**Background**
Small licensed producers of herbal pre-rolls fill paper cones by hand or on shaking trays. Hand filling is slow, and trays give uneven doses. They need an automatic machine that takes empty cones, doses and packs each one, closes its end and delivers it. A machine builder will make about 40 a year for them.

**Goals**
- Fill at least 600 cones an hour with one operator.
- Take nested paper cones 98 and 109 mm long, both 5.5 mm across at the filter and 12.5 mm at the mouth.
- Dose 0.5 to 1 g of ground plant material, within 5 % of the set value.
- Hold 3.5 litres of material, about an hour's work.
- Let the operator add cones and material without stopping.
- Sell for no more than 40,000 euros.

**Constraints**
- Floor space 1.5 by 1.5 m with doors shut, height 1.8 m, loose supply cord not counted.
- Mass at most 350 kg; two people must be able to roll it across a level floor.
- Supply: 230 V single phase, 800 W, and compressed air at 6 bar.
- Indoor use, in sticky plant dust. Surfaces in the material's path are wiped with alcohol every day.
- Hands must be kept from dangerous movement. Opening any access door must stop the machine. Guard openings follow ISO 13857.
- The emergency stop must be within reach of the operator and take a blow of 150 N.
- The maker is a machining and sheet-metal shop. It has no budget for moulds or casting patterns at this volume, and a small team of fitters builds each machine.

# The design

### Six seconds for each cone
At 600 an hour a single lane has 6 s per cone. If moving the cone takes 1 s, about 5 s remain for the slowest operation, so one lane is enough if the operations run side by side. Filling many cones at once on a shaking tray would be faster, but it can't weigh each dose.

The 5 % limit on 0.5 g is 25 mg. A measuring cup would pass every change in the material's density into the dose, so I weigh.

### A dial with eight stations
The cone needs loading, checking, filling, settling, tamping, folding and discharge. That is seven stations; an eighth stays idle and gives even 45° steps. On a 170 mm radius the stations stand 130 mm apart, which leaves room for bought air units. A straight chain at the same pitch would need carriers on its return run too, about fourteen dies instead of eight.

The 400 mm dial, the cone magazine and the feed unit fit on a 1,000 mm square deck. A 15 mm aluminium deck weighs about 39 kg. In steel it would weigh about 75 kg more and take the 300 kg machine past its limit. The frame is 40 mm slotted aluminium profile on four levelling casters, each rated at 250 kg for a share of 75 kg.

### Turning the dial and holding it still
The 4 kg dial has ½ × 4 × 0.2² = 0.08 kg m²; with dies and clutch I take 0.11. If a cam makes the 45° step in 0.5 s, the peak is about 5.5 × 0.785 / 0.5² = 17 rad/s², or 2 N m. A bought eight-stop cam indexer does this and locks the dial between steps without an encoder. Its clutch lets go at 10 N m, which is 10 / 0.17 = 59 N at the dies.

### Dies that suit two cones
Each die is a fixed and a swinging half in acetal, closed by a spring. The bore widens from 10.1 to 11.6 mm over 22 mm. This slope lies between those of the two cones, so both seat. At 320 pairs a year without a mould budget, the halves are milled.

A 98 mm cone sits about 8 mm higher than a 109 mm one. Tamping would press the cone down and wedge the sprung die open, so adjustable stainless anvils carry its tip at the tamping and folding stations. Changing cone length means resetting both anvils.

### Taking one cone from a nest
Sixteen tubes stand on a 240 mm circle. Under them a silicone ring with star-shaped holes holds each stack by its lowest cone. A gripper with rubber pads rises 50 mm, closes on the filter, draws the cone through and drops it into the die. A 12 mm air cylinder with a 6 mm rod pulls down with 85 mm² × 0.6 MPa = 51 N. The pads' grip governs: I take 12 N, against 2 N of drag from the ring, and both are to be measured.

The carousel has about 0.03 kg m². A 22.5° step in 0.5 s needs 4 × 0.393 / 0.5² × 0.03 = 0.2 N m. The stepper with 10:1 gearbox is rated at 3 N m here.

### From hopper to weighed dose
One feeder straight from the hopper would deliver lumps just when the dose needs its last grains. Three vibrating feeders therefore work in series: bulk, coarse and fine. The fine one runs fast to 80 % of the dose, then slowly. The dose collects in a bucket on a load cell, on its own post clear of the feeders.

The hopper has 1.5 mm stainless walls and a belt-driven shaft with pins against bridging. The pins sweep a 40 mm radius and clear the sloping walls by about 8 mm. A fixed grid with 8 mm slots lies 35 mm above them, where ISO 13857 asks for 20 mm, so the lid can be opened while running. Cleaning means unscrewing the grid, which would lay the pins bare, so a coded magnetic switch on the hopper's back wall stops the machine when the grid is lifted out. It reads a tag on the grid through the stainless sheet, 7.5 mm away; its range is 10 mm.

The bulk feeder's trough leaves only 3 mm on each side of the hopper's outlet, too little for wiping. So it sits on a T-shaped rail, held by one thumb screw at its back end. Its floor passes 7 mm under the outlet: once the hopper is empty and the screw is out, the trough slides out through a left door, as an open channel 40 mm wide and 35 mm deep.

At the fill station a lift raises the cone into a socket under the funnel: 15 mm deep for a long cone, only 4 mm for a short one. The funnel slides out sideways for cleaning.

### One servo, and air for the rest
Tamping depth changes with cone and dose, so this axis gets a 200 W servo and a ball screw of 5 mm lead. Its 0.64 N m gives 2π × 0.64 / 0.005 = 800 N before losses. The fill needs only 5 to 20 N, so a spring passes the force to the rod and the drive trips at 150 N. Two urethane buffers meet the carriage 2 mm past its 100 mm stroke. Their block stops the ball nut at 7 mm, where the screw ends.

The other short strokes run between fixed ends. Air cylinders and grippers do them for less money than more servos, which serves the price.

### Plates, sheet and dowels
Stands, shelves and brackets are milled from 6061 plate. Hopper, trays and bucket are laser-cut, bent and welded stainless sheet; cabinet and lower doors are painted steel. None needs a dedicated tool.

Most stations are built at the bench on a foot, then set on two 6 mm dowels in the deck. Air units located by dowels have one round hole and one slot 3.5 mm long, which takes up about ±0.26 mm of pitch error. They must be ordered that way.

### Leads, doors and the open front
The electrical cabinet fills the front below the deck; the indexer and the bin are behind it. Leads rise through nine grommets in its roof and eight bushes in the deck. The pendant with screen and stop button hangs on the right front post.

Ten interlocked doors and the hopper's grid stop the drives and dump the air. Above the front rail, at 1,012 mm, the front stays open so that cones can be added while running. That gap is this layout's main safety problem.

### Building and servicing it
Lower frame and deck come first, then lift, shaker, anvils, indexer and dial, then the stations, magazine and feed unit from the bottom up. The wired cabinet slides in from the front. Upper rails and doors follow, with the pendant last. The upper clamp of the tamping coupling can be tightened through a hole in the motor bracket.

### Check against the brief
The model still has the open front and top, and doesn't yet have the clear panels or the loading tube called for below.
- **600 an hour:** to be tested. Tamping travel takes 2 × 100 / 150 = 1.3 s; dosing time decides.
- **Both cone lengths:** to be tested. Both seat in the dies at the given diameters, with the anvils reset, but the pads may grip a short cone by as little as 3 mm of its filter. Slimmer cones need other dies and another star ring.
- **Dose within 5 %:** to be tested. 25 mg is 1/12,000 of the 300 g cell's range.
- **3.5 litres:** met, about 4.1 litres below the grid.
- **Adding stock while running:** met for the material; for cones only once the carousel is guarded, and then often. With rims kept below the collars, a tube takes 3 to 8 cones, so the magazine lasts 5 to 13 minutes at 600 an hour.
- **Space:** met, about 1,280 wide, 1,265 deep and 1,540 mm high, with pendant, knobs and air unit.
- **Mass:** met as drawn, 300 kg of 350; the missing panels, rail and loading tube must stay within the other 50 kg. Rolling by two people is to be tested.
- **Supply:** 230 V and 6 bar met; 800 W to be tested. The drives and the 24 V supply add up to 180 + 200 + 25 + 60 + 150 = 615 W before losses.
- **Doors stop the machine:** met by a switch on each of the ten doors that lead to moving parts. The two cabinet doors have none; they open only on the electrics and are locked.
- **Hands kept from movement:** missed. The carousel is 220 mm behind the open front, and the tamper can be reached too. The top is also open. Before sale, fixed clear panels must close the front and the top around the hopper, with a loading tube that passes cones to the carousel but keeps fingers out; a light curtain alone would stop the machine at every refill. The panels need a top rail in front, and cut-outs for the hopper, its drive and the pendant's conduit. The tube has to be worked out to ISO 13857 and tried on the turning carousel.
- **Stop button:** within reach from the carousel, 1.43 m up beside the open front. The hopper's middle is about 1 m to its left, so filling there needs a second stop button, not in the model yet, unless a trial shows that the operator reaches this one. The blow of 150 N is to be tested. The two wedge screws see about 150 × 230 / 20 / 2 = 860 N each, plus a little for the button's height; local bending of the pendant's back is unproven.
- **Alcohol cleaning:** to be tested. The material's path is mainly stainless steel, anodised aluminium and acetal, which stand alcohol. But the hopper's grid must be unscrewed for it, the trough must be slid out, and the 25 mm downpipe needs a long swab. With the grid off, its switch keeps the breaker still. Whether the one thumb screw holds the trough while it vibrates is to be tested. The acrylic door panes can craze and must be cleaned with something else.
- **Sticky dust:** not shown. Grommets seal the cabinet's roof, but its doors have 2 mm gaps and need gaskets, which the model lacks. The tamper's bare ball screw has to be run in dust.
- **Price:** not costed; the bought units and the shop's hours must be added up before release. One lane, one servo, bought air units and parts without moulds serve it.

design.py (build123d, millimetres) builds the pieces and their assembly, and ends with product, the parts list, where each made piece names the folder of its shop programs. Its other words: bodies: what moves as one, the first standing still; joins: how the copies of a body hold; joints: a tree, each at 0 in the pose drawn; stops: copies that meet at the end of a range; couples: gears, screws, belts and cables; followers: pushed along until they touch; springs: their two ends; cables: drawn only; order: each copy with the way it comes from, and how far; show: about six seconds of the product at work; yearly: how many are made in a year; spec: the ratings, loads, sizes and flows of such a product; drives: what moves each axis; tools: tool points with their payload. Part 1 of 6:

FILE: design.py
"""Rotary pre-roll machine: takes paper cones from a carousel, weighs a dose into each, packs it, folds the crown and drops it into a bin."""

import math
from collections import defaultdict
from contextlib import contextmanager

from build123d import *


X, Y, Z = Vector(1, 0, 0), Vector(0, 1, 0), Vector(0, 0, 1)
CUT = Mode.SUBTRACT


def grid(xs, ys):
    return [(x, y) for x in xs for y in ys]


def both(size):
    return (-size, size)


def ring(radius, count, first=0):
    angles = [math.radians(first + k * 360 / count) for k in range(count)]
    return [(radius * math.cos(a), radius * math.sin(a)) for a in angles]


def at(x=0, y=0, z=0, up=Z, along=None):
    """A place whose own z points up and whose own x points along."""
    return Location(Plane((x, y, z), x_dir=along if along is not None else Y if abs(up.X) > 0.9 else X, z_dir=up))


# Metric screws
PITCH = {3: 0.5, 4: 0.7, 5: 0.8, 6: 1, 8: 1.25}
CORE = {3: 2.5, 4: 3.3, 5: 4.2, 6: 5, 8: 6.8}
CLEAR = {3: 3.4, 4: 4.5, 5: 5.5, 6: 6.6, 8: 9}
COUNTERBORE = {3: 6.5, 4: 8, 5: 10, 6: 11, 8: 15}
CAP_HEAD = {3: (5.5, 2.5), 4: (7, 3), 5: (8.5, 4), 6: (10, 5), 8: (13, 6)}  # ISO 4762: head, key
BUTTON_HEAD = {3: (5.7, 2), 4: (7.6, 2.5), 5: (9.5, 3), 6: (10.5, 4), 8: (14, 5)}  # ISO 7380: head, key
LEAD_IN = 0.5
PRESSED, SLIP = {3: 2.98, 4: 3.98, 6: 5.98}, {3: 3.02, 4: 4.02, 6: 6.02}  # reamed holes for ISO 2338 and DIN 6321 pins
TAPPING_PILOT = 2.8  # for a 3.5 tapping screw

# Frame: 40 x 40 profile with slot 8
HALF = 500  # half the width; the depth is the same
PROFILE = 40
SLOT_LINE, OPENING = HALF - PROFILE / 2, HALF - PROFILE
SLOT_W, LIP_T = 8.2, 4.5
BASE_Z, TOP_Z = 105, 1410
LOW_RAIL_Z, DECK_RAIL_Z, MID_RAIL_Z, TOP_RAIL_Z = BASE_Z + PROFILE / 2, 640, 992, TOP_Z - PROFILE / 2
FRONT_RAILS, SIDE_RAILS = (LOW_RAIL_Z, DECK_RAIL_Z, MID_RAIL_Z), (LOW_RAIL_Z, DECK_RAIL_Z, TOP_RAIL_Z)
ACCESS_D, ACCESS_DEPTH, RAIL_THREAD = 14.5, 31, 22
SIDES = FRONT, RIGHT, REAR, LEFT = [Rot(0, 0, 90 * k) for k in range(4)]
FLOOR_Z, DECK_UNDER, DECK_T = BASE_Z + PROFILE, DECK_RAIL_Z + PROFILE / 2, 15
DECK_Z = DECK_UNDER + DECK_T
DECK_SCREW_X = both(280)
CASTER_PLATE, CASTER_PLATE_T, CASTER_IN = 114, 14, 53
CASTER_H = BASE_Z - CASTER_PLATE_T
CASTER_HOLES = grid(both(29), both(29))
CASTER_PLATE_HOLES = [(PROFILE / 2 - CASTER_IN, 48), (48, PROFILE / 2 - CASTER_IN)]
CASTER_TURNS = (160, -112, 45, 135)

# Clear doors
DOOR_EDGE, DOOR_W, DOOR_T, DOOR_Z = 458, 456.5, 20, 678
LOW_DOOR_H, TALL_DOOR_H = 292, 690
STILE_W, PANE_T, PANE_INSET, KEY_LEG = 28, 5, 21, 42
STILE_HOLLOW = (2.5, 17.5), (-17.5, -7)
HINGE_X, HINGE_END, HINGE_H, HINGE_T, HINGE_HOLE_X, HINGE_HOLE_Y = -5, 31, 42, 6, 17, both(12)
KNOB_X = 14
PENDANT_SWING = 115.4  # the side door next to the pendant opens until it meets it
CATCH_HOLES, STRIKE_T, STRIKE_IN, DEEP_STRIKE_HOLES = both(18), 3, 9.5, both(7)
PAIR_CATCH_W, PAIR_CATCH_HOLES, STRIKE_HOLES = 38, both(9), (48, 62)  # the strike's screws lie beyond the corner key
SWITCH_X, SWITCH_W, SWITCH_H, SWITCH_HOLES, TAG_T, TAG_Y = 82, 40, 18, both(11), 6, 8  # each leaf has a coded switch on the deck
DOOR_SWITCHES = [side * Pos(x, -450, DECK_Z) for side in SIDES for x in both(SWITCH_X)]
EXTRA_HINGES = (-15, 57)  # the side door next to the pendant has two more, near its middle

# Cabinet and lower doors
SHEET = 1.5
BOX_W, BOX_H, BOX_BACK = 916, 473, -300
BOX_Z = FLOOR_Z + BOX_H / 2
BOX_BRACKET_Y, BOX_BRACKET_IN = -345, 22
CABINET_EDGE, CABINET_W, CABINET_H, CABINET_GAP, PIVOT_IN = 443, 442, 441, 2, 10
BOSS_H = (BOX_H - CABINET_H) / 2 - SHEET - 0.2
LOCK_AT = (402, 4)
BOLT_X, BOLT_THROW, DOOR_STUD_X, BOX_STUDS, DECK_EARTH = 390, 8, 45, grid(both(380), [-435]), (-300, -270)
STOP_Y, STOP_HOLES, CABINET_SWING = -468, both(20), 100.3
SIDE_DOOR_H, SIDE_HINGE_Y = 469, both(152)
SIDE_DOOR_Z = (FLOOR_Z + DECK_RAIL_Z - PROFILE / 2) / 2
SIDE_KNOB_X, SIDE_CATCH_X = 876, 380
CORD_D, CORD_Y, CORD_Z, CORD_IN_Z, PLUG_D = 8, -415, 200, 400, 37
WALL_SCREWS = grid(both(300), both((DECK_RAIL_Z - LOW_RAIL_Z) / 2))  # rear wall
AIR_SET_AT, AIR_SET_HOLES, AIR_HOLE_AT = (-330, 120), both(17), (-410, 120)
FLOOR_SCREWS, FLOOR_FRONT, FLOOR_T, FLOOR_FLANGE, FLOOR_BRACKET_Y = grid(both(300), [SLOT_LINE]), BOX_BACK + 5, 2, 35, -270
BIN_W, BIN_D, BIN_H = 320, 240, 110

# Control panel in the cabinet
PANEL_T, PANEL_STANDOFF = 2, 10
PANEL = at(0, BOX_BACK - PANEL_STANDOFF - PANEL_T, BOX_Z, -Y)
PANEL_HOLES = grid(both(420), both(195))
UPPER_ROW, LOWER_ROW, DUCT_Y = 115, -120, -2
DIN_X, DIN_L, DIN_HOLES, DUCT_L, DUCT_HOLES = -55, 690, both(335), 820, both(390)
BOARD_AT, BOARD_W, BOARD_H, BOARD_STANDOFF = (360, UPPER_ROW), 110, 80, 12
BOARD = PANEL * Pos(*BOARD_AT, BOARD_STANDOFF - PANEL_T)
BOARD_HOLES = grid(both(50), both(35))
ROOF_BUSH_X, ROOF_BUSH_Y = (-340, -260, -180, -100, 60, 140, 240, 360), -345
SEATS = [*ring(9, 7), (0, 0)]  # places side by side in a bush
FINE_SEATS = [*ring(10, 13), *ring(5, 6), (0, 0)]
ROOF_SEALS = ("Mains seal", "Single seal", "Single seal", "Single seal", "Twin seal", "Single seal", "Signal seal", "Twin seal", "Conduit seal")
SEALED_LEADS = {"Mains seal": (3, 6, 6, 6, 4), "Single seal": (6,), "Twin seal": (7, 7), "Signal seal": (3.5,) * 20, "Conduit seal": (18,)}

# Pendant
PENDANT_W, PENDANT_H, PENDANT_D, PENDANT_TURN, PENDANT_Z = 304, 205, 100, -11, 1354
WEDGE_T, WEDGE_H, WEDGE_POST_Y, WEDGE_CASE_Y = 22, 110, both(40), both(18)
WEDGE = at(SLOT_LINE, -HALF, PENDANT_Z, -Y)
WEDGE_FACE = Pos(0, 0, WEDGE_T) * Rot(0, PENDANT_TURN, 0)
WEDGE_X = -129  # the wedge's place on the pendant's back
PENDANT = WEDGE * WEDGE_FACE * Pos(-WEDGE_X, 0, PENDANT_D)
SCREEN_AT, SCREEN_CUT = (-17, 5), (192, 138)  # cut-out of a 7 inch panel
BUTTONS, BUTTON_HOLE, BUTTON_TRAVEL = [(116, 75 - 49 * k) for k in range(4)], 22.5, 3  # IEC 60947 22 mm
CASE_SCREW_Y, CASE_SCREW_IN, STIFFENER_T = both(65), 11, 4
CONDUIT_AT, ELBOW_Z = (42, -55), 1238

# Dial and dies
DIAL_X, DIAL_D, DIAL_T, DIAL_Z = 70, 400, 12, 842
DIES, DIE_R, DIE_H = 8, 170, 24
DIAL = Pos(DIAL_X, 0, 0)
STATIONS = EJECT, FOLD, TAMP, IDLE, SETTLE, FILL, CHECK, LOAD = [DIAL * Rot(0, 0, k * 360 / DIES) * Pos(DIE_R, 0, 0) for k in range(DIES)]
DIE_BORE = (10.1, 11.6)  # a 109 mm cone, 5.5 to 12.5 across, stands 14 proud
DIE_DOWELS, DIE_SCREW, DIE_PIVOT, DIE_DROP = [(13, -6), (13, 29)], (13, 11), (-9, 24), (-3.5, 0)
DIE_SPRING_X, DIE_SPRING_Y, DIE_OPEN = both(11), 41, -17.7
DIE_RELIEF = 2.5  # each half stands back from the axis, so that the open die lets the rim through
ANVIL_TOP, ANVIL_H, ANVIL_POST_H = 769.5, 20, 60  # 1 under the tip of a seated cone
ANVIL_THREAD = 18  # the stud is screwed up out of the post for 98 mm cones
INDEXER_HOLES, INDEXER_PILOT = grid((-105, 55), both(60)), 110
TURRET_H, CLUTCH_H, TURRET_HOLES, TURRET_DOWEL = 60, 35, ring(25, 4, 45), (25, 0)
PEDESTAL_H, PEDESTAL_FLOOR, DIAL_SPIGOT = DIAL_Z - DIAL_T - DECK_UNDER - TURRET_H, 14, 76
DIAL_HOLES, DIAL_DOWEL = ring(45, 6, 30), (45, 0)

# Stands and bought air units
PLATE_T = 12
FOOT_DECK, FOOT_UPRIGHT = grid([28], both(11)), grid([PLATE_T / 2], both(11))
DECK_DOWELS, UPRIGHT_DOWELS = grid([28], both(23)), grid([PLATE_T / 2], both(23))
UPRIGHT_W, UPRIGHT_Z = 60, DECK_Z + PLATE_T
ARM_SCREW_Y = both(14)
CYLINDER_T, CYLINDER_DEAD, CYLINDER_PLATE = 26, 29, 13  # guided cylinder, bore 12: thickness, length without stroke, plate's face
CYLINDER_Y, CYLINDER_ROWS, CYLINDER_PORTS, GUIDE_Y = both(11.5), (12, 32), (-10, -24), both(20.5)
CYLINDER_FOOT, CYLINDER_TOOL = [(-7, -11.5), (7, 11.5)], grid([0], both(12))
GRIPPER_X, GRIPPER_HOLES, JAW_HOLES, JAW_Y, JAW_STROKE, PINION_R = 52, grid([22], both(15)), [(-4, 0), (-12, 0)], 8, 10, 3
CYLINDER_DOWEL_Y, TOOL_DOWELS, GRIPPER_DOWELS = both(20), [(-6, -18), (6, 18)], grid([32], both(20))
DOWEL_SLOT_L = 3.5  # the air units are ordered with one dowel hole and one slot in each locating face

# Load station and magazine
PULLER, PULLER_X, PULLER_Z, PULL = LOAD * Rot(0, 0, -65), 116, 898, 50
PULLER_GRIP = LOAD * Rot(0, 0, -90)  # the gripper lies outside the circle of hanging cones
STAR_OPENING = 11.2  # a 109 mm cone is this wide 20 under its rim, and hangs with its tip at 930
TUBES, TUBE_R, TUBE_D, TUBE_SEAT, COLLAR_D, COLLAR_H, COLLAR_TOP = 16, 120, 16, 15.6, 30, 9, 1115
MAGAZINE = LOAD * Rot(0, 0, 33.75) * Pos(TUBE_R, 0, 0)
COLUMN, COLUMN_W, COLUMN_TOP = MAGAZINE * Rot(0, 0, -33.75), 120, 936
COLUMN_PORTS = grid(both(51), both(51))
CAP_Z, HOUSING_H, CAROUSEL_Z, CAROUSEL_T = COLUMN_TOP + PLATE_T, 56, 1020, 10
GEARBOX_HOLES, GEARBOX_PILOT, HOUSING_HOLES = ring(35, 4, 45), 50, ring(38, 4)
SPINDLE_HOLES, SPINDLE_DOWEL, SPINDLE_SPACER = ring(24, 4, 45), (24, 0), 24
STAR_SCREWS, HOME_R = ring(104, 8, 180 / TUBES), 150
HOME_POST, HOME_POST_TOP = MAGAZINE * Rot(0, 0, -45) * Pos(HOME_R + 8, 0, 0), 992
BAR_Z, BAR_SCREW_X = 884, (-30, 0)
STACK_SENSOR = Pos(0, COLUMN_W / 2) * Rot(0, 0, -33.75) * Pos(TUBE_R + 20, 0)  # beside a stack, looking in at its lowest cone
STACK_SENSOR_X, STACK_SENSOR_Y, _ = STACK_SENSOR.position

# Check, settle, fold and discharge stations
CHECK_X, CHECK_ARM_Z, AMPLIFIER_Z = 62, 915, 836
LIFT, CUP_T = 40, 5  # the lowered cup is 8 under the tip of a seated cone
SHAKER_X, SHAKER_Z, SHAKER_STAND, STEPPER_HOLES = 40, 772, -36, grid(both(23.57), both(23.57))  # NEMA 23
FOLDER, FOLD_X, FOLD_Z, FOLD_STROKE, FOLD_GRIPPER_Z = FOLD * Rot(0, 0, -17), 100, 1036, 50, 898
BLADE_DROPS, FOLD_TIP_Z, FOLD_TIP_L, FOLD_MOUTH = (19, 21), 924, 53, 14  # the lowered tip stops 1 over the blades
NUB_L, NUB_IN, TIP_ROD_L, TIP_ROD_IN = 24, 18, 80, 15
EJECTOR_AT, EJECT_STROKE, PAD_L = (66, -27, DIAL_Z + DIE_H / 2), 20, 25
CHUTE_D, CHUTE_TOP, CHUTE_END = 48, 760, 380  # it ends more than a cone's length over the full bin
CHUTE_SCREWS = grid([0], both(36))

# Tamping head
HEAD_X, HEAD_T, HEAD_W, HEAD_TOP, SCREW_X = 100, 20, 132, 1305, 45
HEAD_FEET, HEAD_DOWELS = (-45, 0, 45), both(28)
MOTOR_BRACKET_Z, MOTOR_BRACKET_T, MOTOR_BRACKET_Y, MOTOR_BRACKET_FRONT = 1150, 25, both(54), -45
KEY_HOLE_Z, CLAMP_SCREW_Z, CLAMP_SCREW_Y = 1155, (6.5, 31.5), 11  # a key reaches the coupling's upper clamp screw through the bracket
BLOCK_Z, BLOCK_T, BLOCK_Y, BLOCK_COVER = 1092, 20, both(20), grid([0], both(22))
SERVO_HOLES = ring(45, 4, 45)  # 80 mm servo flange, pilot 70
CARRIAGE_Z, CARRIAGE_T, TAMP_STROKE, ROD_FLOAT, ROD_TIP_Z, ROD_L = 1015, 20, 100, 10, 890, 170
GUIDE_Z, GUIDE_L, GUIDE_HOLES, GUIDE_H, RUNNER_Z = 927.5, 164, (22, 82, 142), 28, CARRIAGE_Z + 43  # HGR15 rail, HGH15CA runner
RUNNER_L, RUNNER_HOLES, NUT_HOLES = 61.4, grid(both(13), both(13)), grid([0], both(16))
BUFFER_D, BUFFER_H, BUFFER_GAP = 12, 15, 2  # the carriage meets the buffers just past the lower limit switch
BUFFERS = grid([22.5], both(14))  # behind the ball nut's flange
BUFFER_Z = CARRIAGE_Z - TAMP_STROKE - BUFFER_GAP - BUFFER_H
BUFFER_SCREWS = grid(BLOCK_Y, [BUFFER_Z - BLOCK_T / 2])
HEAD_SWITCHES = grid([34.5], (937, 1038, 1079))  # lower limit, home and upper limit; each sees an edge of the runner's steel body, 1.5 away
HEAD_ROWS = grid(both(54), (1040, 1065, 1090, 1115, 1215, 1240, 1265, 1290)) + grid(both(20), [1290])

# Feed unit: x runs along the trays toward the fill station
FEED = FILL * Rot(0, 0, 160)
TABLE_X, TABLE_Y, TABLE_Z = (-345, -172), (-65, 207), 785
APRON_Y, APRON_SCREW_X = (-55, 150), (-332, -185)
STRIP_AT, STRIP_HOLES = (-248, 727), both(24)
LEG_X, LEG_Y, LEG_W, LEG_T, LEG_TOP, LEG_SCREW_X = (-280, -195), 182, 40, 25, 1490, both(11)
HOPPER_X, HOPPER_Y, HOPPER_HALF, OUTLET_HALF = (-333, -92), 102, 80, 17
HOPPER_TOP, HOPPER_CREASE, HOPPER_NECK, HOPPER_END = 1503, 1420, 1335, 1292
HOPPER_SCREW_Z, GATE_STUD_Z, LID_SENSOR_AT = (1445, 1475), 1345, (-80, 45)
GRID_Z, GRID_T, GRID_SCREWS = 1470, 2, grid(both(22), [1488])
GRID_HALF = HOPPER_HALF - 5.5
GRID_SWITCH_AT, GRID_SWITCH_HOLES, GRID_TAG_HOLES = (80, 1483), both(20), both(11)  # the screw heads between hopper and grid lie side by side
BREAKER_Z, BREAKER_PINS, BREAKER_PIN_L, BUSH_HOLES = 1395, (-305, -245, -185, -125), 80, grid(both(16), [0])
GEARMOTOR_AT, GEARMOTOR_HOLES, BELT_X, PULLEY_D = (-58, 5, 1203), ring(52, 4, 45), -45, 29  # AT5, 19 teeth
BELT_RUN = Vector(0, HOPPER_Y - GEARMOTOR_AT[1], BREAKER_Z - GEARMOTOR_AT[2])
BELT_ANGLE, GUARD_Y, GUARD_SCREW_X = math.degrees(math.atan2(BELT_RUN.Z, BELT_RUN.Y)), 24, (90, 150)
GUARD_L, GUARD_W, GUARD_D, GUARD_FACE = 256, 46, 25, 36
PULLEY_SCREW_Z, PLATE_BUSH_D = 16, 20
DRIVE_PLATE_T, DRIVE_PLATE_SCREW_Y = 10, (72, 96)
TOP_SHELF_Z, COARSE_SHELF_Z, FINE_SHELF_Z = 1179, 922, 836
FEEDER_H, FEEDER_EARS, FEEDER_TRAY, FEEDER_TROUGH, THROW = 86, grid(both(73), [0]), grid(both(40), both(24)), grid(both(25), [0]), 20
FINE_Y, TRAY_W, TRAY_H, TRAY_L = 14, 32, 20, 195
DOWNPIPE_AT, DOWNPIPE_D, DOWNPIPE_Z = (8, HOPPER_Y), 28, (1034, 1232)
BULK = FEED * Pos(-200, HOPPER_Y, TOP_SHELF_Z)
COARSE = FEED * Pos(*DOWNPIPE_AT, COARSE_SHELF_Z) * Rot(0, 0, 215) * Pos(9, 0, 0)
FINE = FEED * Pos(-225, FINE_Y, FINE_SHELF_Z)
FINE_RISE, FINE_TRAY_X, COARSE_TRAY_X, TRAY_FOOT_T = 60, 20, -54, 3
TROUGH_X, TROUGH_W, TROUGH_T, TROUGH_H = (-150, 198), 40, 20, 55
TROUGH_SCREWS, TROUGH_END_SCREWS = grid(range(-130, 131, 52), [12]), grid([-144], (29, 46))
TROUGH_BACK = TROUGH_X[0] + 12  # the floor starts in front of the end
SLIDE_NECK, SLIDE_HEAD, SLIDE_STEP, SLIDE_H = 6, 10, 4, 8  # half widths and heights of the T-shaped rail under the trough
FINE_POSTS, COARSE_POSTS = [(-285, FINE_Y), (-195, FINE_Y)], [(-110, 72), (-110, 160)]
SHELF_PROP = (-240, 72)
BED_POST, BED_SENSORS, BED_ARM_Z = (-85, 85), [(-75, FINE_Y), (-33, 73)], 1070  # over the fine and the coarse tray
RACK_Z, RACK_POST, RACK_ROD = 1025, (-310, -52), (-207, -52)
CONTROLLERS, CONTROLLER_HOLES = [(-430 + 76 * k, -135) for k in range(3)], [(0, 18), (0, 58)]
WEIGH_BOX_AT, WEIGH_BOX_HOLES = (-150, -72), grid(both(35), [0])
MAST_AT, MAST_TOP, REGULATOR_Z, REGULATOR_HOLES = (-492, -126), 1366, (1335, 1262), both(16)
SCALE_Y, SCALE_Z, SCALE_FEET, CELL_X, CELL_H = -55, 935, (-158, -132), -140, 33
CELL_FIXED, CELL_LIVE, COVER_SCREWS = (5, 12), (98, 105), grid((-163, -127), [833])
FILL_STAND, FUNNEL_Z, FUNNEL_SEAT = (-18, -88), 932, 44
FUNNEL_CLAMP, VIBRATOR_AT = Rot(0, 0, -60), (-12, -46)
BUCKET_W, BUCKET_LIP, GATE_PIN, PUSHER_Z, GATE_STROKE = 30, (-4, 940), (0.6, 975), 987, 10

# Cable bushes in the deck
FEED_BUSH, SCALE_BUSH, SHAKER_BUSH, HEAD_BUSH = (-385, -290), (-130, -330), (-215, 50), (205, 270)
CONDUIT_BUSH, VALVE_BUSH, CHECK_BUSH = (436, -432), (385, -420), (105, -296)
VALVES_AT, VALVE_HOLES = (432, -250), grid([0], both(88))


# ---------------------------------------------------------------- features

def outline(points, plane=Plane.XY):
    """A sketch through corners (x, y) or (x, y, radius)."""
    with BuildSketch(plane) as sketch:
        Polygon(*[p[:2] for p in points], align=None)
        for x, y, radius in (p for p in points if len(p) == 3):
            fillet(sketch.vertices().sort_by_distance((x, y, 0))[0], radius)
    return sketch.sketch


def slab(points, thickness, plane=Plane.XY, mode=Mode.ADD):
    extrude(outline(points, plane), thickness, dir=plane.z_dir, mode=mode)


def corners(xs, ys, radius=0):
    return [(x, y, radius) if radius else (x, y) for x, y in ((xs[0], ys[0]), (xs[1], ys[0]), (xs[1], ys[1]), (xs[0], ys[1]))]


def block(xs, ys, zs, radius=0, mode=Mode.ADD):
    slab(corners(xs, ys, radius), zs[1] - zs[0], Plane.XY.offset(zs[0]), mode)


def turned(points, mode=Mode.ADD):
    """A profile (radius, z) revolved about z."""
    revolve(outline(points, Plane.XZ), Axis.Z, mode=mode)


def on(points, z):
    return [(x, y, z) for x, y in points]


def rods(starts, d, length, way=Z, mode=Mode.ADD):
    with Locations(*[at(*start, way) for start in starts]):
        Cylinder(d / 2, length, align=(Align.CENTER, Align.CENTER, Align.MIN), mode=mode)


def drill(mouths, d, depth, way=-Z):
    rods(mouths, d, depth, way, CUT)


def tap(mouths, size, depth, way=-Z):
    """Blind tapped holes; the drill goes three pitches deeper."""
    drill(mouths, size, depth, way)
    drill(mouths, CORE[size], depth + 3 * PITCH[size], way)


def counterbore(mouths, size, depth, way=-Z):
    drill(mouths, CLEAR[size], depth, way)
    drill(mouths, COUNTERBORE[size], size + 0.5, way)


def countersink(mouths, d, rim, depth, way=-Z):
    drill(mouths, d, depth, way)
    with Locations(*[at(*mouth, way) for mouth in mouths]):
        Cone(rim / 2, d / 2, (rim - d) / 2, align=(Align.CENTER, Align.CENTER, Align.MIN), mode=CUT)


def seat(mouths, d, depth, way=-Z):
    """Bores with a lead-in."""
    countersink(mouths, d, d + 2 * LEAD_IN, depth, way)


def folded(points, t):
    """The section of a bent sheet that lies to the left of the line through the points; the inside radius is t."""
    line = [Vector(*p) for p in points]
    ways = [(b - a).normalized() for a, b in zip(line, line[1:])]
    near, far = [], []
    for p, before, after in zip(line, [ways[0], *ways], [*ways, ways[-1]]):
        q = p + Z.cross(before + after) * (t / (1 + before.dot(after)))
        turn = before.cross(after).Z
        radii = ((), ()) if abs(turn) < 1e-9 else ((2 * t,), (t,)) if turn > 0 else ((t,), (2 * t,))
        near.append((p.X, p.Y, *radii[0]))
        far.append((q.X, q.Y, *radii[1]))
    return near + far[::-1]


def pan(width, height, depth, t=SHEET):
    """A sheet with its outer face on z = 0 and four walls folded to -z, relieved at the corners."""
    for plane, span, length in ((Plane.XZ, width / 2, height / 2), (Plane.YZ, height / 2, width / 2)):
        slab(folded([(span, -depth), (span, 0), (-span, 0), (-span, -depth)], t), 2 * (length - 2 * t), plane.offset(2 * t - length))
        for wall in ((-span, t - span), (span - t, span)):
            slab(corners(wall, (-depth, -3 * t)), 2 * (length - t - 0.2), plane.offset(t + 0.2 - length))


def plan(frame, points, seen_from=Location()):
    """Where points of one frame lie in the plan of another."""
    return [tuple((seen_from.inverse() * frame * Pos(*p)).position)[:2] for p in points]


def quarters(points):
    """The points, repeated at each quarter turn."""
    return [(x * c - y * s, x * s + y * c, *rest) for c, s in ((1, 0), (0, 1), (-1, 0), (0, -1)) for x, y, *rest in points]


# ---------------------------------------------------------------- standard parts

def hexagon(across_flats):
    return ring(across_flats / math.sqrt(3), 6)


def make_screw(kind, size, length):
    r, tip = size / 2, min(0.12 * size, 0.6)
    head, key = (CAP_HEAD if kind == "Cap" else BUTTON_HEAD)[size]
    shape = {"Cap": [(r, 0), (head / 2, 0), (head / 2, 0.9 * size), (0.45 * head, size)],
             "Button": [(r, 0), (head / 2, 0), (head / 2, 0.08 * size), (0.42 * head, 0.3 * size), (0.22 * head, 0.55 * size)],
             "Flat": [(r, -0.62 * size), (1.12 * size, 0)],
             "Set": [(r, 0)]}[kind]
    top = shape[-1][1]
    with BuildPart() as part:
        turned([(0, -length), (r - tip, -length), (r, tip - length), *shape, (0, top)])
        slab(hexagon(r if kind == "Set" else key), 0.45 * size, Plane.XY.offset(top - 0.45 * size), CUT)
    return part.part


def make_tapping_screw():
    with BuildPart() as part:
        turned([(0, -9.5), (0.35, -9.5), (1.75, -6.7), (1.75, 0), (3.3, 0), (3.3, 1.7), (2.25, 2.9), (0, 2.9)])
    return part.part


def make_hammer_nut(size):
    with BuildPart() as part:
        rods([(0, 0, -LIP_T)], 16, 4.5, -Z)
        block(both(9), both(3.95), (-10, 0), mode=Mode.INTERSECT)
        rods([(0, 0, -LIP_T)], 7.8, LIP_T - 1)
        drill([(0, 0, 0)], size, 10)
    return part.part


def make_nut(size, across_flats, height):
    with BuildPart() as part:
        slab(hexagon(across_flats), height)
        drill([(0, 0, 0)], size, height, Z)
    return part.part


def make_clinch_nut(size, shank, body):
    with BuildPart() as part:
        turned([(size / 2, -0.9), (shank / 2, -0.9), (shank / 2, 0), (body / 2, 0), (body / 2, 2), (size / 2, 2)])
    return part.part


def make_sleeve(bore, outside, length):
    with BuildPart() as part:
        turned(corners((bore / 2, outside / 2), (0, length)))
    return part.part


def make_dowel(d, length):
    with BuildPart() as part:
        rods([(0, 0, 0)], d, length)
        chamfer(part.edges().filter_by(GeomType.CIRCLE), d / 10)
    return part.part


def make_diamond_pin():
    """DIN 6321 form C; its head bears on two lands, 1 wide, and is relieved along x."""
    with BuildPart() as part:
        turned([(0, 0), (3, 0), (3, 5), (2.5, 7), (0, 7)])
        slab([(2.5, 0), (0, 3.7), (-2.5, 0), (0, -3.7)], 7, mode=Mode.INTERSECT)
        turned([(0, -6), (1.7, -6), (2, -5), (2, 0), (0, 0)])
    return part.part


def make_shoulder_screw(shoulder):
    with BuildPart() as part:
        turned([(0, -shoulder - 9), (2, -shoulder - 9), (2.5, -shoulder - 8.5), (2.5, -shoulder), (2.98, -shoulder), (2.98, 0), (5, 0), (5, 4.5), (0, 4.5)])
        slab(hexagon(3), 2.5, Plane.XY.offset(2), CUT)
    return part.part


def make_set_collar(bore, outside, width, screw):
    with BuildPart() as part:
        turned(corners((bore / 2, outside / 2), (0, width)))
        drill([(0, 0, width / 2)], screw, outside, -X)
    return part.part


def make_cable_bush(wall):
    """Two fingers, rooted at the far end, snap behind the wall."""
    end = -wall - 10
    with BuildPart() as part:
        turned([(15, -wall - 5), (15.9, -wall - 5), (16.5, -wall), (15, -wall)])
        block(both(20), both(5), (end, 0), mode=Mode.INTERSECT)
        turned([(14.7, end), (15.4, end), (15.95, end + 1), (15.95, 0), (19, 0), (19, 1.5), (14.7, 1.5, 1)])
        for slit in ((-6, -5), (5, 6)):
            block(both(20), slit, (end + 2, 0), mode=CUT)
        block(both(20), both(5), (-0.5, 0), mode=CUT)
    return part.part


def make_cord_grip():
    """A snap-in bush whose collet seals the cord and takes its pull."""
    bush = make_cable_bush(SHEET)
    with BuildPart() as part:
        add(bush)
        turned([(CORD_D / 2, -10), (8, -10), (8, 0), (16, 0), (16, 1.5), (CORD_D / 2, 1.5)])
    return part.part


def make_roof_seal(name):
    """A membrane grommet, pierced only where a lead passes."""
    seats = {"Signal seal": FINE_SEATS, "Conduit seal": [(0, 0)]}.get(name, SEATS)
    with BuildPart() as part:
        turned([(0, 0.5), (14, 0.5), (14, -6), (15.3, -6), (16.7, -SHEET), (16, -SHEET), (16, 0), (19, 0), (19, 2, 1), (0, 2)])
        for place, d in zip(seats, SEALED_LEADS[name]):
            drill([(*place, 2)], d, 2)
    return part.part


def make_cord_gland():
    with BuildPart() as part:
        turned([(0, -9), (8, -9), (8, 0), (9.5, 0), (9.5, 10, 3), (0, 10)])
        slab(hexagon(20), 4)
        drill([(0, 0, 10)], 8.2, 19)
    return part.part


# ---------------------------------------------------------------- frame

def frame_profile(length):
    h, s = PROFILE / 2, SLOT_W / 2
    slot = [(h, s), (h - LIP_T, s), (h - LIP_T, 10), (12.5, 10), (8.2, 5.7)]
    slab(quarters([*[(x, -y) for x, y in slot], *slot[::-1], (h, h, 2)]), length)
    drill(on(grid(both(15), both(15)), 0), 5, length, Z)
    drill([(0, 0, 0)], CORE[8], length, Z)


def post_bores(x_rails, y_rails):
    """Mouth and direction of each bore through which a rail's end screw goes in."""
    return [((-PROFILE / 2, 0, z - BASE_Z), X) for z in x_rails] + [((0, -PROFILE / 2, z - BASE_Z), Y) for z in y_rails]


def make_post(x_rails, y_rails):
    with BuildPart() as part:
        frame_profile(TOP_Z - BASE_Z)
        for mouth, way in post_bores(x_rails, y_rails):
            drill([mouth], ACCESS_D, ACCESS_DEPTH, way)
    return part.part


def make_rail():
    with BuildPart() as part:
        frame_profile(2 * OPENING)
        drill([(0, 0, 0)], 8, RAIL_THREAD, Z)
        drill([(0, 0, 2 * OPENING)], 8, RAIL_THREAD)
    return part.part


HINGE_LOW, HINGE_HIGH = DOOR_Z + HINGE_END, DOOR_Z + LOW_DOOR_H - HINGE_END
POST_STRIPS = {"Low strip": (BASE_Z, HINGE_LOW - HINGE_H / 2), "Door strip": (HINGE_LOW + HINGE_H / 2, HINGE_HIGH - HINGE_H / 2),
               "Left strip": (HINGE_HIGH + HINGE_H / 2, TOP_Z), "Right strip": (HINGE_HIGH + HINGE_H / 2, ELBOW_Z - 10)}


def make_strip(start, end):
    """Cover strip for slot 8; its barbs snap behind the lips."""
    w = SLOT_W / 2
    half = [(w, 0), (w, LIP_T), (w + 0.35, LIP_T), (w - 0.3, LIP_T + 2), (w - 1, LIP_T + 2), (w - 1, 1)]
    with BuildPart() as part:
        slab(half + [(-x, y) for x, y in half[::-1]], end - start)
    return part.part


def make_post_cap():  # its peg has crush ribs, drawn as a plain press fit
    with BuildPart() as part:
        block(both(PROFILE / 2), both(PROFILE / 2), (0, 3), 2)
        turned([(0, -8), (3, -8), (3.42, -7), (3.42, 0), (0, 0)])
    return part.part


def make_caster_plate():
    with BuildPart() as part:
        span = (-CASTER_IN, CASTER_PLATE - CASTER_IN)
        block(span, span, (0, CASTER_PLATE_T), 3)
        countersink(on(CASTER_HOLES, CASTER_PLATE_T), CLEAR[6], 13.44, CASTER_PLATE_T)
        counterbore(on(CASTER_PLATE_HOLES, 0), 6, CASTER_PLATE_T, Z)
    return part.part


def make_caster_top():
    with BuildPart() as part:
        block(both(36.5), both(36.5), (CASTER_H - 6, CASTER_H), 6)
        rods([(0, 0, CASTER_H - 11)], 56, 7)
        drill(on(CASTER_HOLES, CASTER_H), 7, 6)
    return part.part


def make_caster_body():
    top = CASTER_H - 11
    with BuildPart() as part:
        turned([(0, 15), (35, 15), (35, 42, 20), (32, top, 5), (0, top)])
        slab([(10, 15), (52, 15, 9), (54, 36, 8), (36, top - 6, 8), (10, top - 6)], 42, Plane.XZ.offset(-21))
        block((14, 70), both(14), (0, 60), mode=CUT)
        block((-24, 10), both(40), (44, 66), mode=CUT)
        rods([(41, -24, 26)], 10, 48, Y)
        drill([(-7, 0, 15)], 12, 29, Z)
    return part.part


def make_caster_wheel():
    with BuildPart() as part:
        rods([(41, -13, 26)], 50, 26, Y)
        fillet(part.edges().filter_by(GeomType.CIRCLE), 4)
        drill([(41, -13, 26)], 10, 26, Y)
    return part.part


def make_caster_foot():
    with BuildPart() as part:
        rods([(-7, 0, 0)], 62, 13)
        fillet(part.edges().filter_by(GeomType.CIRCLE), 3)
        block((17, 40), both(15), (0, 13), mode=CUT)
        rods([(-7, 0, 13)], 12, 53)
    return part.part


def make_caster_adjuster():
    with BuildPart() as part:
        rods([(-7, 0, 46)], 33, 18)
        drill([(x - 7, y, 46) for x, y in ring(18, 8)], 8, 18, Z)
        drill([(-7, 0, 46)], 12, 18, Z)
    return part.part


PULLER_STAND = PULLER * Pos(PULLER_X - CYLINDER_T / 2, 0, 0) * Rot(0, 0, 180)
CHECK_STAND = CHECK * Pos(CHECK_X, 0, 0)
FUNNEL_STAND = FEED * Pos(*FILL_STAND) * Rot(0, 0, -90)
SETTLE_STAND = SETTLE * Pos(SHAKER_X, SHAKER_STAND, 0) * Rot(0, 0, -90)
FOLD_STAND = FOLDER * Pos(FOLD_X + CYLINDER_T / 2, 0, 0)
EJECT_STAND = EJECT * Pos(EJECTOR_AT[0] + CYLINDER_DEAD + EJECT_STROKE - sum(CYLINDER_ROWS) / 2, EJECTOR_AT[1] + CYLINDER_T / 2, 0) * Rot(0, 0, 90)
CHUTE = EJECT * Pos(*DIE_DROP)
STANDS = (PULLER_STAND, CHECK_STAND, FUNNEL_STAND, SETTLE_STAND, FOLD_STAND, EJECT_STAND)
STATION_DOWELS = [spot for stand in STANDS for spot in plan(stand, DECK_DOWELS)] + plan(TAMP, grid([HEAD_X + HEAD_T / 2], HEAD_DOWELS))
DECK_BUSHES = [FEED_BUSH, SCALE_BUSH, CONDUIT_BUSH, HEAD_BUSH, SHAKER_BUSH, VALVE_BUSH, CHECK_BUSH, *plan(COLUMN, [(0, 0)])]


def make_deck():
    with BuildPart() as part:
        notch = OPENING - 2
        slab(quarters([(HALF, notch), (notch, notch, 7), (notch, HALF)]), DECK_T)
        counterbore(on(quarters(grid(DECK_SCREW_X, [-SLOT_LINE])), DECK_T), 6, DECK_T)
        seat([(DIAL_X, 0, DECK_T)], INDEXER_PILOT, DECK_T)
        for d, spots in (
            (6, [spot for stand in STANDS for spot in plan(stand, FOOT_DECK)]),
            (PRESSED[6], STATION_DOWELS),
            (4, [spot for switch in DOOR_SWITCHES for spot in plan(switch, grid(SWITCH_HOLES, [0]))]),
            (5, plan(CHUTE, CHUTE_SCREWS) + plan(Pos(*VALVES_AT), VALVE_HOLES) + [DECK_EARTH]),
            (CLEAR[5], plan(FILL, CYLINDER_FOOT)),
            (CLEAR[6], plan(FEED, grid(APRON_SCREW_X, APRON_Y) + grid(SCALE_FEET, [SCALE_Y])) + [plan(post, [(0, 0)])[0] for post in (HOME_POST, TAMP, FOLD)]),
            (CLEAR[8], plan(DIAL, INDEXER_HOLES) + plan(COLUMN, COLUMN_PORTS) + plan(TAMP, grid([HEAD_X + HEAD_T / 2], HEAD_FEET)) + plan(FEED, COARSE_POSTS)),
            (32, DECK_BUSHES),
            (CHUTE_D + 6, plan(CHUTE, [(0, 0)])),
        ):
            drill(on(spots, DECK_T), d, DECK_T)
    return part.part


# ---------------------------------------------------------------- clear doors

def door_profile(length):
    """Mitred at both ends; x runs from the door's edge toward the pane, z = 0 is the outer face."""
    end = length / 2
    slab([(0, -end), (STILE_W, STILE_W - end), (STILE_W, end - STILE_W), (0, end)], DOOR_T, Plane.XY.offset(-DOOR_T))
    block(STILE_HOLLOW[0], both(end), STILE_HOLLOW[1], mode=CUT)
    block((PANE_INSET - 0.2, STILE_W), both(end), (-(DOOR_T + PANE_T) / 2 - 0.1, -(DOOR_T - PANE_T) / 2 + 0.1), mode=CUT)


def make_door_rail():
    with BuildPart() as part:
        door_profile(DOOR_W)
    return part.part


TAG_X = DOOR_EDGE - SWITCH_X
SILL_PILOTS = on(grid([TAG_Y], [y + dy for y, dy in grid(both(TAG_X - DOOR_W / 2), SWITCH_HOLES)]), -DOOR_T)


def make_door_sill():
    """The lower rail, drilled for the switch's tag of a left or a right door."""
    with BuildPart() as part:
        door_profile(DOOR_W)
        drill(SILL_PILOTS, TAPPING_PILOT, 5, Z)
    return part.part


def hinge_holes(height, extra=()):
    return [(HINGE_X + HINGE_HOLE_X, y + dy, 0) for y, dy in grid(both(height / 2 - HINGE_END) + extra, HINGE_HOLE_Y)]


def strike_pilots(height):
    return on(grid([STRIKE_IN], [y for down in STRIKE_HOLES for y in both(height / 2 - down)]), -DOOR_T)


def make_hinge_stile(height, extra=()):
    with BuildPart() as part:
        door_profile(height)
        drill(hinge_holes(height, extra), 5, 10)
        drill(hinge_holes(height, extra), CORE[5], DOOR_T)
    return part.part


def make_knob_stile(height):
    with BuildPart() as part:
        door_profile(height)
        drill([(KNOB_X, 0, 0)], CLEAR[5], DOOR_T)
        drill(strike_pilots(height), TAPPING_PILOT, 5, Z)
    return part.part


def make_corner_key():  # its ribs bite into the profile, drawn as a plain press fit
    (a, b), (low, high) = STILE_HOLLOW
    with BuildPart() as part:
        slab([(a, a), (KEY_LEG, a, 1), (KEY_LEG, b, 1), (b, b), (b, KEY_LEG, 1), (a, KEY_LEG, 1)], high - low + 0.04, Plane.XY.offset(low - 0.02))
    return part.part


def make_pane(height):
    with BuildPart() as part:
        Box(DOOR_W - 2 * PANE_INSET, height - 2 * PANE_INSET, PANE_T)
    return part.part


def make_door_knob():
    with BuildPart() as part:
        turned([(0, 0), (7, 0), (5, 10, 4), (11, 14, 2.5), (11, 22, 5), (0, 22)])
        drill([(0, 0, 0)], 5, 13, Z)
    return part.part


def hinge_leaf(side, knuckles):
    slab(corners(sorted((side * 6, side * 27)), both(HINGE_H / 2), 2), HINGE_T)
    for low, high in knuckles:
        rods([(0, low, HINGE_T)], 11, high - low, Y)
        block(sorted((0, side * 9)), (low, high), (1, HINGE_T))
    countersink(on(grid([side * HINGE_HOLE_X], HINGE_HOLE_Y), HINGE_T), CLEAR[5], 11.2, HINGE_T)


def make_post_leaf():
    with BuildPart() as part:
        hinge_leaf(-1, [(-HINGE_H / 2, -9.05), (9.05, HINGE_H / 2)])
        rods([(0, -10, HINGE_T)], 5, 20, Y)
    return part.part


def make_door_leaf():
    with BuildPart() as part:
        hinge_leaf(1, [both(9)])
        drill([(0, -9, HINGE_T)], 5.1, 18, Y)
    return part.part


def make_door_catch(width, holes, drop):
    """Screwed to a rail's inner slot; its nose reaches under the rail to the shut door."""
    with BuildPart() as part:
        block(both(width / 2), (-drop, 7), (0, 6), 3)
        block(both(width / 2), (-drop, -21), (DOOR_T + STRIKE_T - PROFILE, 0), 3)
        drill(on(grid(holes, [0]), 6), CLEAR[5], 6)
    return part.part


def make_door_strike():
    """y runs down the stile from the door's top."""
    with BuildPart() as part:
        block(both(7), (2, STRIKE_HOLES[1] + 6), (0, STRIKE_T), 1.5)
        drill(on(grid([0], STRIKE_HOLES), STRIKE_T), 4, STRIKE_T)
    return part.part


def make_deep_strike():
    with BuildPart() as part:
        block(both(12), both(5.5), (SHEET - DOOR_T - STRIKE_T, 0), 1.5)
        drill(on(grid(DEEP_STRIKE_HOLES, [0]), 0), 4, 12)
    return part.part


def make_door_switch():
    with BuildPart() as part:
        block(both(SWITCH_W / 2), (-21, 9), (0, SWITCH_H), 2)
        drill(on(grid(SWITCH_HOLES, [0]), SWITCH_H), CLEAR[4], SWITCH_H)
    return part.part


def make_door_tag():
    with BuildPart() as part:
        block(both(SWITCH_W / 2), both(7), (0, TAG_T), 2)
        drill(on(grid(SWITCH_HOLES, [0]), TAG_T), 4, TAG_T)
        drill(on(grid(SWITCH_HOLES, [0]), TAG_T), 7.5, TAG_T - STRIKE_T)
    return part.part


# ---------------------------------------------------------------- cabinet

BOX = at(0, BOX_BACK, BOX_Z, Y, -X)  # the cabinet's back wall; its walls reach forward
BOX_D = BOX_BACK + HALF - SHEET
ROOF_BUSHES = [*grid(ROOF_BUSH_X, [ROOF_BUSH_Y]), CONDUIT_BUSH]


def make_cabinet():
    with BuildPart() as part:
        pan(BOX_W, BOX_H, BOX_D)
        drill(on(PANEL_HOLES, 0), 7.1, SHEET)
        drill([(x, -BOX_H / 2, BOX_BRACKET_Y - BOX_BACK) for x in both(OPENING - BOX_BRACKET_IN)], 6.4, SHEET, Y)
        drill([(x, -BOX_H / 2, PIVOT_IN - HALF - BOX_BACK) for x in both(CABINET_EDGE - PIVOT_IN)], 12, BOX_H, Y)
        drill([(-x, BOX_H / 2, y - BOX_BACK) for x, y in ROOF_BUSHES], 32, SHEET, -Y)
        drill([(x, -BOX_H / 2, y - BOX_BACK) for x, y in BOX_STUDS], 4, SHEET, Y)
        drill([(BOX_W / 2, CORD_IN_Z - BOX_Z, CORD_Y - BOX_BACK)], 32, SHEET, -X)
        drill([(x, -BOX_H / 2, STOP_Y + 18 - BOX_BACK) for x in STOP_HOLES], CLEAR[4], SHEET, Y)
    return part.part


def make_cabinet_rim():
    with BuildPart() as part:
        block(both(BOX_W / 2 - 0.9), both(BOX_H / 2 - 0.5), (0, SHEET), 2)
        block(both(CABINET_EDGE + CABINET_GAP), both(CABINET_H / 2 + CABINET_GAP), (0, SHEET), 1, CUT)
    return part.part


def make_pivot_boss():  # concealed door pivot
    with BuildPart() as part:
        turned([(4, -1.4), (5.97, -1.4), (5.97, 0), (8.4, 0), (8.4, BOSS_H - 2), (6.4, BOSS_H), (4, BOSS_H)])
    return part.part


def make_door_pivot():
    with BuildPart() as part:
        turned([(0, -20), (2.3, -20), (2.75, -19.5), (2.75, -15.5), (4, -15.5), (4, 0), (0, 0)])
        slab(hexagon(4), 4, Plane.XY.offset(-4), CUT)
    return part.part


def make_cabinet_bracket():
    top = PROFILE / 2
    with BuildPart() as part:
        slab([(-16, 0), (top, 0), (top, 36), (top - 5, 36), (top - 5, 6, 2), (-16, 6)], 28, Plane.YZ.offset(-14))
        drill([(0, 0, 6)], CLEAR[6], 6)
        drill([(0, top, BOX_BRACKET_IN)], CLEAR[5], 5, -Y)
    return part.part


def make_cabinet_door(lock):
    with BuildPart() as part:
        pan(CABINET_W, CABINET_H, DOOR_T)
        drill([(PIVOT_IN - CABINET_W / 2, -CABINET_H / 2, -PIVOT_IN)], 5.8, CABINET_H, Y)
        down = 1 if lock else -1
        drill([(DOOR_STUD_X - CABINET_W / 2, down * CABINET_H / 2, -PIVOT_IN)], 4, SHEET, Y * -down)
        if lock:
            with Locations((LOCK_AT[0] - CABINET_W / 2, LOCK_AT[1])):
                Box(22, 66, 2 * SHEET, mode=CUT)
        else:
            drill([(BOLT_X - CABINET_W / 2, -CABINET_H / 2, -PIVOT_IN)], 8.3, SHEET, Y)
    return part.part


def make_bolt_body():
    with BuildPart() as part:
        turned([(3.2, -1.4), (4.17, -1.4), (4.17, 0), (6.35, 0), (6.35, 15), (3.2, 15), (3.2, 5 + BOLT_THROW), (4.5, 5 + BOLT_THROW), (4.5, 2), (3.2, 2)])
    return part.part


def make_bolt_pin():
    """Drops behind the cabinet's rim and holds the left door, behind which the right door's lock turns."""
    with BuildPart() as part:
        turned([(0, -SHEET - BOLT_THROW), (3.175, -SHEET - BOLT_THROW), (3.175, 2), (4.45, 2), (4.45, 5), (3.175, 5), (3.175, 15), (6.35, 15), (6.35, 20), (0, 20)])
    return part.part


def make_earth_stud():
    with BuildPart() as part:
        turned([(0, 0), (2, 0), (2, 9.5), (1.55, 10), (0, 10)])
    return part.part

def make_lock_body():
    with BuildPart() as part:
        block(both(14), both(41), (0, 4), 13)
        chamfer(part.edges().group_by(Axis.Z)[-1], 1.5)
        block(both(11.02), both(33.02), (-20, 0))
        block(both(9), (-35, 12), (1, 4), 8, CUT)
        rods([(0, 24, 4)], 17, 2)
        block(both(1), (20, 28), (4, 6), mode=CUT)
        drill([(0, -24, 4)], 10.1, 24)
    return part.part


def make_lock_handle():
    with BuildPart() as part:
        block(both(8), (-34, 11), (4.1, 7), 7)
        rods([(0, -24, 5)], 10, 25.1, -Z)
        block(both(3.5), (-27.5, -20.5), (-23, -20))
        drill([(0, -24, -23)], 4, 12, Z)
    return part.part


def make_lock_cam():
    with BuildPart() as part:
        block((-9, 56), (-33, -15), (-23.1, -20.1), 5)
        block(both(3.52), (-27.52, -20.48), (-24, -20), mode=CUT)
    return part.part


def make_cabinet_catch():
    with BuildPart() as part:
        block(both(30), (-12, 26), (0, 22), 3)
        drill(on(grid(STOP_HOLES, [18]), 0), 4, 10, Z)
    return part.part


def make_side_door(cord):
    with BuildPart() as part:
        pan(2 * DOOR_EDGE, SIDE_DOOR_H, DOOR_T)
        drill([(HINGE_X + HINGE_HOLE_X - DOOR_EDGE, y + dy, 0) for y, dy in grid(SIDE_HINGE_Y, HINGE_HOLE_Y)], 6.4, SHEET)
        drill([(SIDE_KNOB_X - DOOR_EDGE, 0, 0)], CLEAR[5], SHEET)
        up = -1 if cord else 1
        drill([(SIDE_CATCH_X + x, up * (SIDE_DOOR_H / 2 - STRIKE_IN), 0) for x in DEEP_STRIKE_HOLES], CLEAR[4], SHEET)
        if cord:
            drill([(CORD_Y, SIDE_DOOR_Z - CORD_Z, 0)], 16.3, SHEET)
            drill([(DOOR_STUD_X - DOOR_EDGE, -SIDE_DOOR_H / 2, -PIVOT_IN)], 4, SHEET, Y)  # earth stud
    return part.part


def make_rear_wall():
    with BuildPart() as part:
        block(both(OPENING + 10), both((DECK_RAIL_Z - LOW_RAIL_Z) / 2 + 14), (0, SHEET), 4)
        drill(on(WALL_SCREWS, SHEET), CLEAR[6], SHEET)
        drill([(AIR_SET_AT[0] + x, AIR_SET_AT[1], SHEET) for x in AIR_SET_HOLES], CLEAR[5], SHEET)
        drill([(*AIR_HOLE_AT, SHEET)], 32, SHEET)
        with BuildSketch():
            with Locations((180, 60)), GridLocations(110, 18, 2, 6):
                SlotOverall(90, 6)
        extrude(amount=SHEET, mode=CUT)
    return part.part


def make_floor():
    """Lies on three rails; its front edge is turned up to carry itself."""
    side, back = OPENING + 15, OPENING - 1
    with BuildPart() as part:
        slab(folded([(FLOOR_FRONT, FLOOR_FLANGE), (FLOOR_FRONT, 0), (HALF - 5, 0)], FLOOR_T), 2 * side, Plane.YZ.offset(-side))
        for notch in ((-side, -back), (back, side)):
            block(notch, (back, HALF), (0, FLOOR_T), mode=CUT)
        drill(on(FLOOR_SCREWS, FLOOR_T), CLEAR[6], FLOOR_T)
        drill(on(grid(both(OPENING - BOX_BRACKET_IN), [FLOOR_BRACKET_Y]), FLOOR_T), 6.4, FLOOR_T)
    return part.part


def make_bin():
    with BuildPart() as part:
        pan(BIN_W, BIN_D, BIN_H, 1)
    return part.part


def make_air_set():
    with BuildPart() as part:
        block(both(27), both(22), (0, 50), 4)
        rods([(0, 22, 27)], 34, 48, Y)
        rods([(0, -22, 27)], 38, 85, -Y)
        rods([(0, 0, 50)], 40, 16)
        rods([(27, 0, 27)], 12, 24, X)  # plug ISO 6150 B for the supply hose
        drill(on(grid(AIR_SET_HOLES, [0]), 0), 5, 12, Z)
    return part.part


VALVE_Y = [-63 + 18 * k for k in range(8)]


def make_valve_island():
    with BuildPart() as part:
        block(both(26), both(96), (0, 10), 3)
        block(both(26), both(80), (10, 34))
        for y in VALVE_Y:
            block(both(24), (y - 8, y + 8), (34, 72), 2)
        rods(on(grid(both(7), VALVE_Y), 72), 9, 6)
        drill(on(VALVE_HOLES, 10), CLEAR[5], 10)
    return part.part


def make_mains_plug():
    with BuildPart() as part:
        turned([(0, 0), (6, 0), (7, 18, 6), (PLUG_D / 2, 32, 6), (PLUG_D / 2, 58), (0, 58)])
        rods(on(grid(both(9.5), [0]), 58), 4.8, 19)
    return part.part


EARTH_AT = (-400, -180)
PANEL_NUTS = grid([DIN_X + x for x in DIN_HOLES], (UPPER_ROW, LOWER_ROW)) + grid(DUCT_HOLES, [DUCT_Y]) + [EARTH_AT]


def make_control_panel():
    with BuildPart() as part:
        block(both(432), both(207), (-PANEL_T, 0), 4)
        drill(on(PANEL_HOLES, 0), CLEAR[5], PANEL_T)
        drill(on(PANEL_NUTS, 0), 5.4, PANEL_T)
        drill(on(plan(Pos(*BOARD_AT), BOARD_HOLES), 0), 4.2, PANEL_T)
    return part.part


def make_mounting_rail():
    half = [(13.5, 0), (13.5, 6.5), (17.5, 6.5), (17.5, 7.5), (12.5, 7.5), (12.5, 1)]
    with BuildPart() as part:
        slab(half + [(-y, z) for y, z in half[::-1]], DIN_L, Plane.YZ.offset(-DIN_L / 2))
        drill(on(grid(DIN_HOLES, [0]), 1), CLEAR[4], 1)
    return part.part


def make_wiring_duct():
    with BuildPart() as part:
        block(both(DUCT_L / 2), both(30), (0, 60))
        block(both(DUCT_L / 2), both(28), (2, 60), mode=CUT)
        with Locations((0, 0, 36)), GridLocations(20, 0, 39, 1):
            Box(10, 60, 56, mode=CUT)
        drill(on(grid(DUCT_HOLES, [0]), 2), CLEAR[4], 2)
    return part.part


# Switchgear on the two rails: width, height, depth, and (x, row) of each copy
DEVICES = {
    "Terminal row": (60, 50, 60, [(-340, LOWER_ROW), (-340, UPPER_ROW), (240, UPPER_ROW)]),
    "Isolator": (36, 84, 72, [(-280, LOWER_ROW)]),
    "Breaker": (36, 84, 72, [(-240, LOWER_ROW)]),
    "Mains filter": (40, 90, 60, [(-200, LOWER_ROW)]),
    "Power supply": (38, 125, 113, [(-160, LOWER_ROW)]),
    "Contactor": (45, 80, 86, [(-100, LOWER_ROW), (-40, LOWER_ROW)]),
    "Safety relay": (23, 100, 115, [(20, LOWER_ROW)]),
    "PLC": (210, 90, 83, [(160, LOWER_ROW)]),
    "Inverter": (68, 128, 110, [(-260, UPPER_ROW)]),
    "Stepper driver": (34, 118, 76, [(-180, UPPER_ROW), (140, UPPER_ROW)]),
    "Motor relay": (28, 78, 66, [(-100, UPPER_ROW)]),
    "Servo drive": (46, 140, 135, [(60, UPPER_ROW)]),
}


def make_device(name):
    """A housing that clips on a 35 mm top-hat rail, with a terminal step at top and bottom."""
    width, height, depth, _ = DEVICES[name]
    with BuildPart() as part:
        block(both(width / 2), both(height / 2), (3, depth - 10))
        block(both(width / 2), both(height / 2 - 14), (depth - 10, depth))
        slab([(-17.5, 3), (17.5, 3), (17, 5), (17, 6.5), (17.5, 6.5), (17.5, 7.5), (-17.5, 7.5), (-17.5, 6.5), (-17, 6.5), (-17, 5)], width, Plane.YZ.offset(-width / 2), CUT)
        for slit in ((-20.5, -19), (-17.5, -16.5), (16.5, 17.5), (19, 20.5)):
            block(both(width / 2), slit, (7 if abs(slit[0]) < 18 else 3, 20), mode=CUT)
    return part.part


def make_valve_board():
    with BuildPart() as part:
        block(both(BOARD_W / 2), both(BOARD_H / 2), (0, 1.6))
        drill(on(BOARD_HOLES, 1.6), 3.2, 1.6)
    return part.part


# ---------------------------------------------------------------- pendant

def make_pendant_case():
    with BuildPart() as part:
        pan(PENDANT_W, PENDANT_H, PENDANT_D)
        with Locations(SCREEN_AT):
            Box(*SCREEN_CUT, 2 * SHEET, mode=CUT)
        drill(on(BUTTONS, 0), BUTTON_HOLE, SHEET)
        drill([(-PENDANT_W / 2, y, CASE_SCREW_IN - PENDANT_D) for y in CASE_SCREW_Y], CLEAR[4], PENDANT_W, X)
        drill([(CONDUIT_AT[0], -PENDANT_H / 2, CONDUIT_AT[1])], BUTTON_HOLE, SHEET, Y)
    return part.part


BACK_W, BACK_H = PENDANT_W - 2 * SHEET - 1, PENDANT_H - 2 * SHEET - 1.2  # room for the brake and four coats of powder


def make_pendant_back():
    with BuildPart() as part:
        pan(BACK_W, BACK_H, 20, 2)
        drill([(-BACK_W / 2, y, -CASE_SCREW_IN) for y in CASE_SCREW_Y], 5.4, BACK_W, X)
        drill(on(grid([WEDGE_X], WEDGE_CASE_Y), 0), CLEAR[6], 2)
    return part.part


def make_pendant_stiffener():
    """Carries a blow on the stop button across the back to the wedge."""
    with BuildPart() as part:
        block(both(BACK_W / 2 - 6), both(BACK_H / 2 - 8), (-STIFFENER_T, 0), 5)
        drill(on(grid([WEDGE_X], WEDGE_CASE_Y), 0), CLEAR[6], STIFFENER_T)
    return part.part


def make_pendant_wedge():
    rise = -PROFILE / 2 * math.tan(math.radians(PENDANT_TURN))
    with BuildPart() as part:
        slab([(-PROFILE / 2, 0), (PROFILE / 2, 0), (PROFILE / 2, WEDGE_T + rise), (-PROFILE / 2, WEDGE_T - rise)], WEDGE_H, Plane.XZ.offset(-WEDGE_H / 2))
        drill(on(grid([0], WEDGE_POST_Y), 0), CLEAR[6], WEDGE_T, Z)
        drill(on(grid([0], WEDGE_POST_Y), 10), COUNTERBORE[6], WEDGE_T, Z)
        tap(on(grid([0], WEDGE_CASE_Y), WEDGE_T), 6, 13, -Plane(WEDGE_FACE).z_dir)
    return part.part


def make_touch_panel():
    with BuildPart() as part:
        block(both(102), both(75), (0, 6), 4)
        chamfer(part.edges().group_by(Axis.Z)[-1], 1.5)
        block(both(SCREEN_CUT[0] / 2), both(SCREEN_CUT[1] / 2), (-30, 0))
        block(both(78), (-41, 47), (4, 6), mode=CUT)
        for side in both(1):  # spring clips
            edge = side * SCREEN_CUT[0] / 2
            block(sorted((edge - side * 1.5, edge - side * 3)), both(SCREEN_CUT[1] / 2), (-26, 0), mode=CUT)
            block(sorted((edge, edge - side * 3)), both(SCREEN_CUT[1] / 2), (-0.5, 0), mode=CUT)
            slab([(edge, -SHEET), (edge + side * 0.7, -SHEET), (edge, -6)], 100, Plane.XZ.offset(-50))
    return part.part


def make_touch_glass():
    with BuildPart() as part:
        block(both(78), (-41, 47), (4, 5.5))
    return part.part


def make_button_body():
    with BuildPart() as part:
        turned([(0, -45), (10, -45), (10, -14), (11, -14), (11, 0), (15, 0), (15, 9), (14, 10), (12.1, 10), (12.1, 6.5), (8, 6.5), (8, 4.5), (9.5, 4.5), (9.5, 0), (0, 0)])
        block(both(15), (0, 26), (0, 1.5), 2)
        drill([(0, 0, 0)], 19, 1.5, Z)
    return part.part


BUTTON_STEM = [(0, BUTTON_TRAVEL), (9.45, BUTTON_TRAVEL), (9.45, 4.5), (7.95, 4.5), (7.95, 10)]  # the spring and latch inside are left out
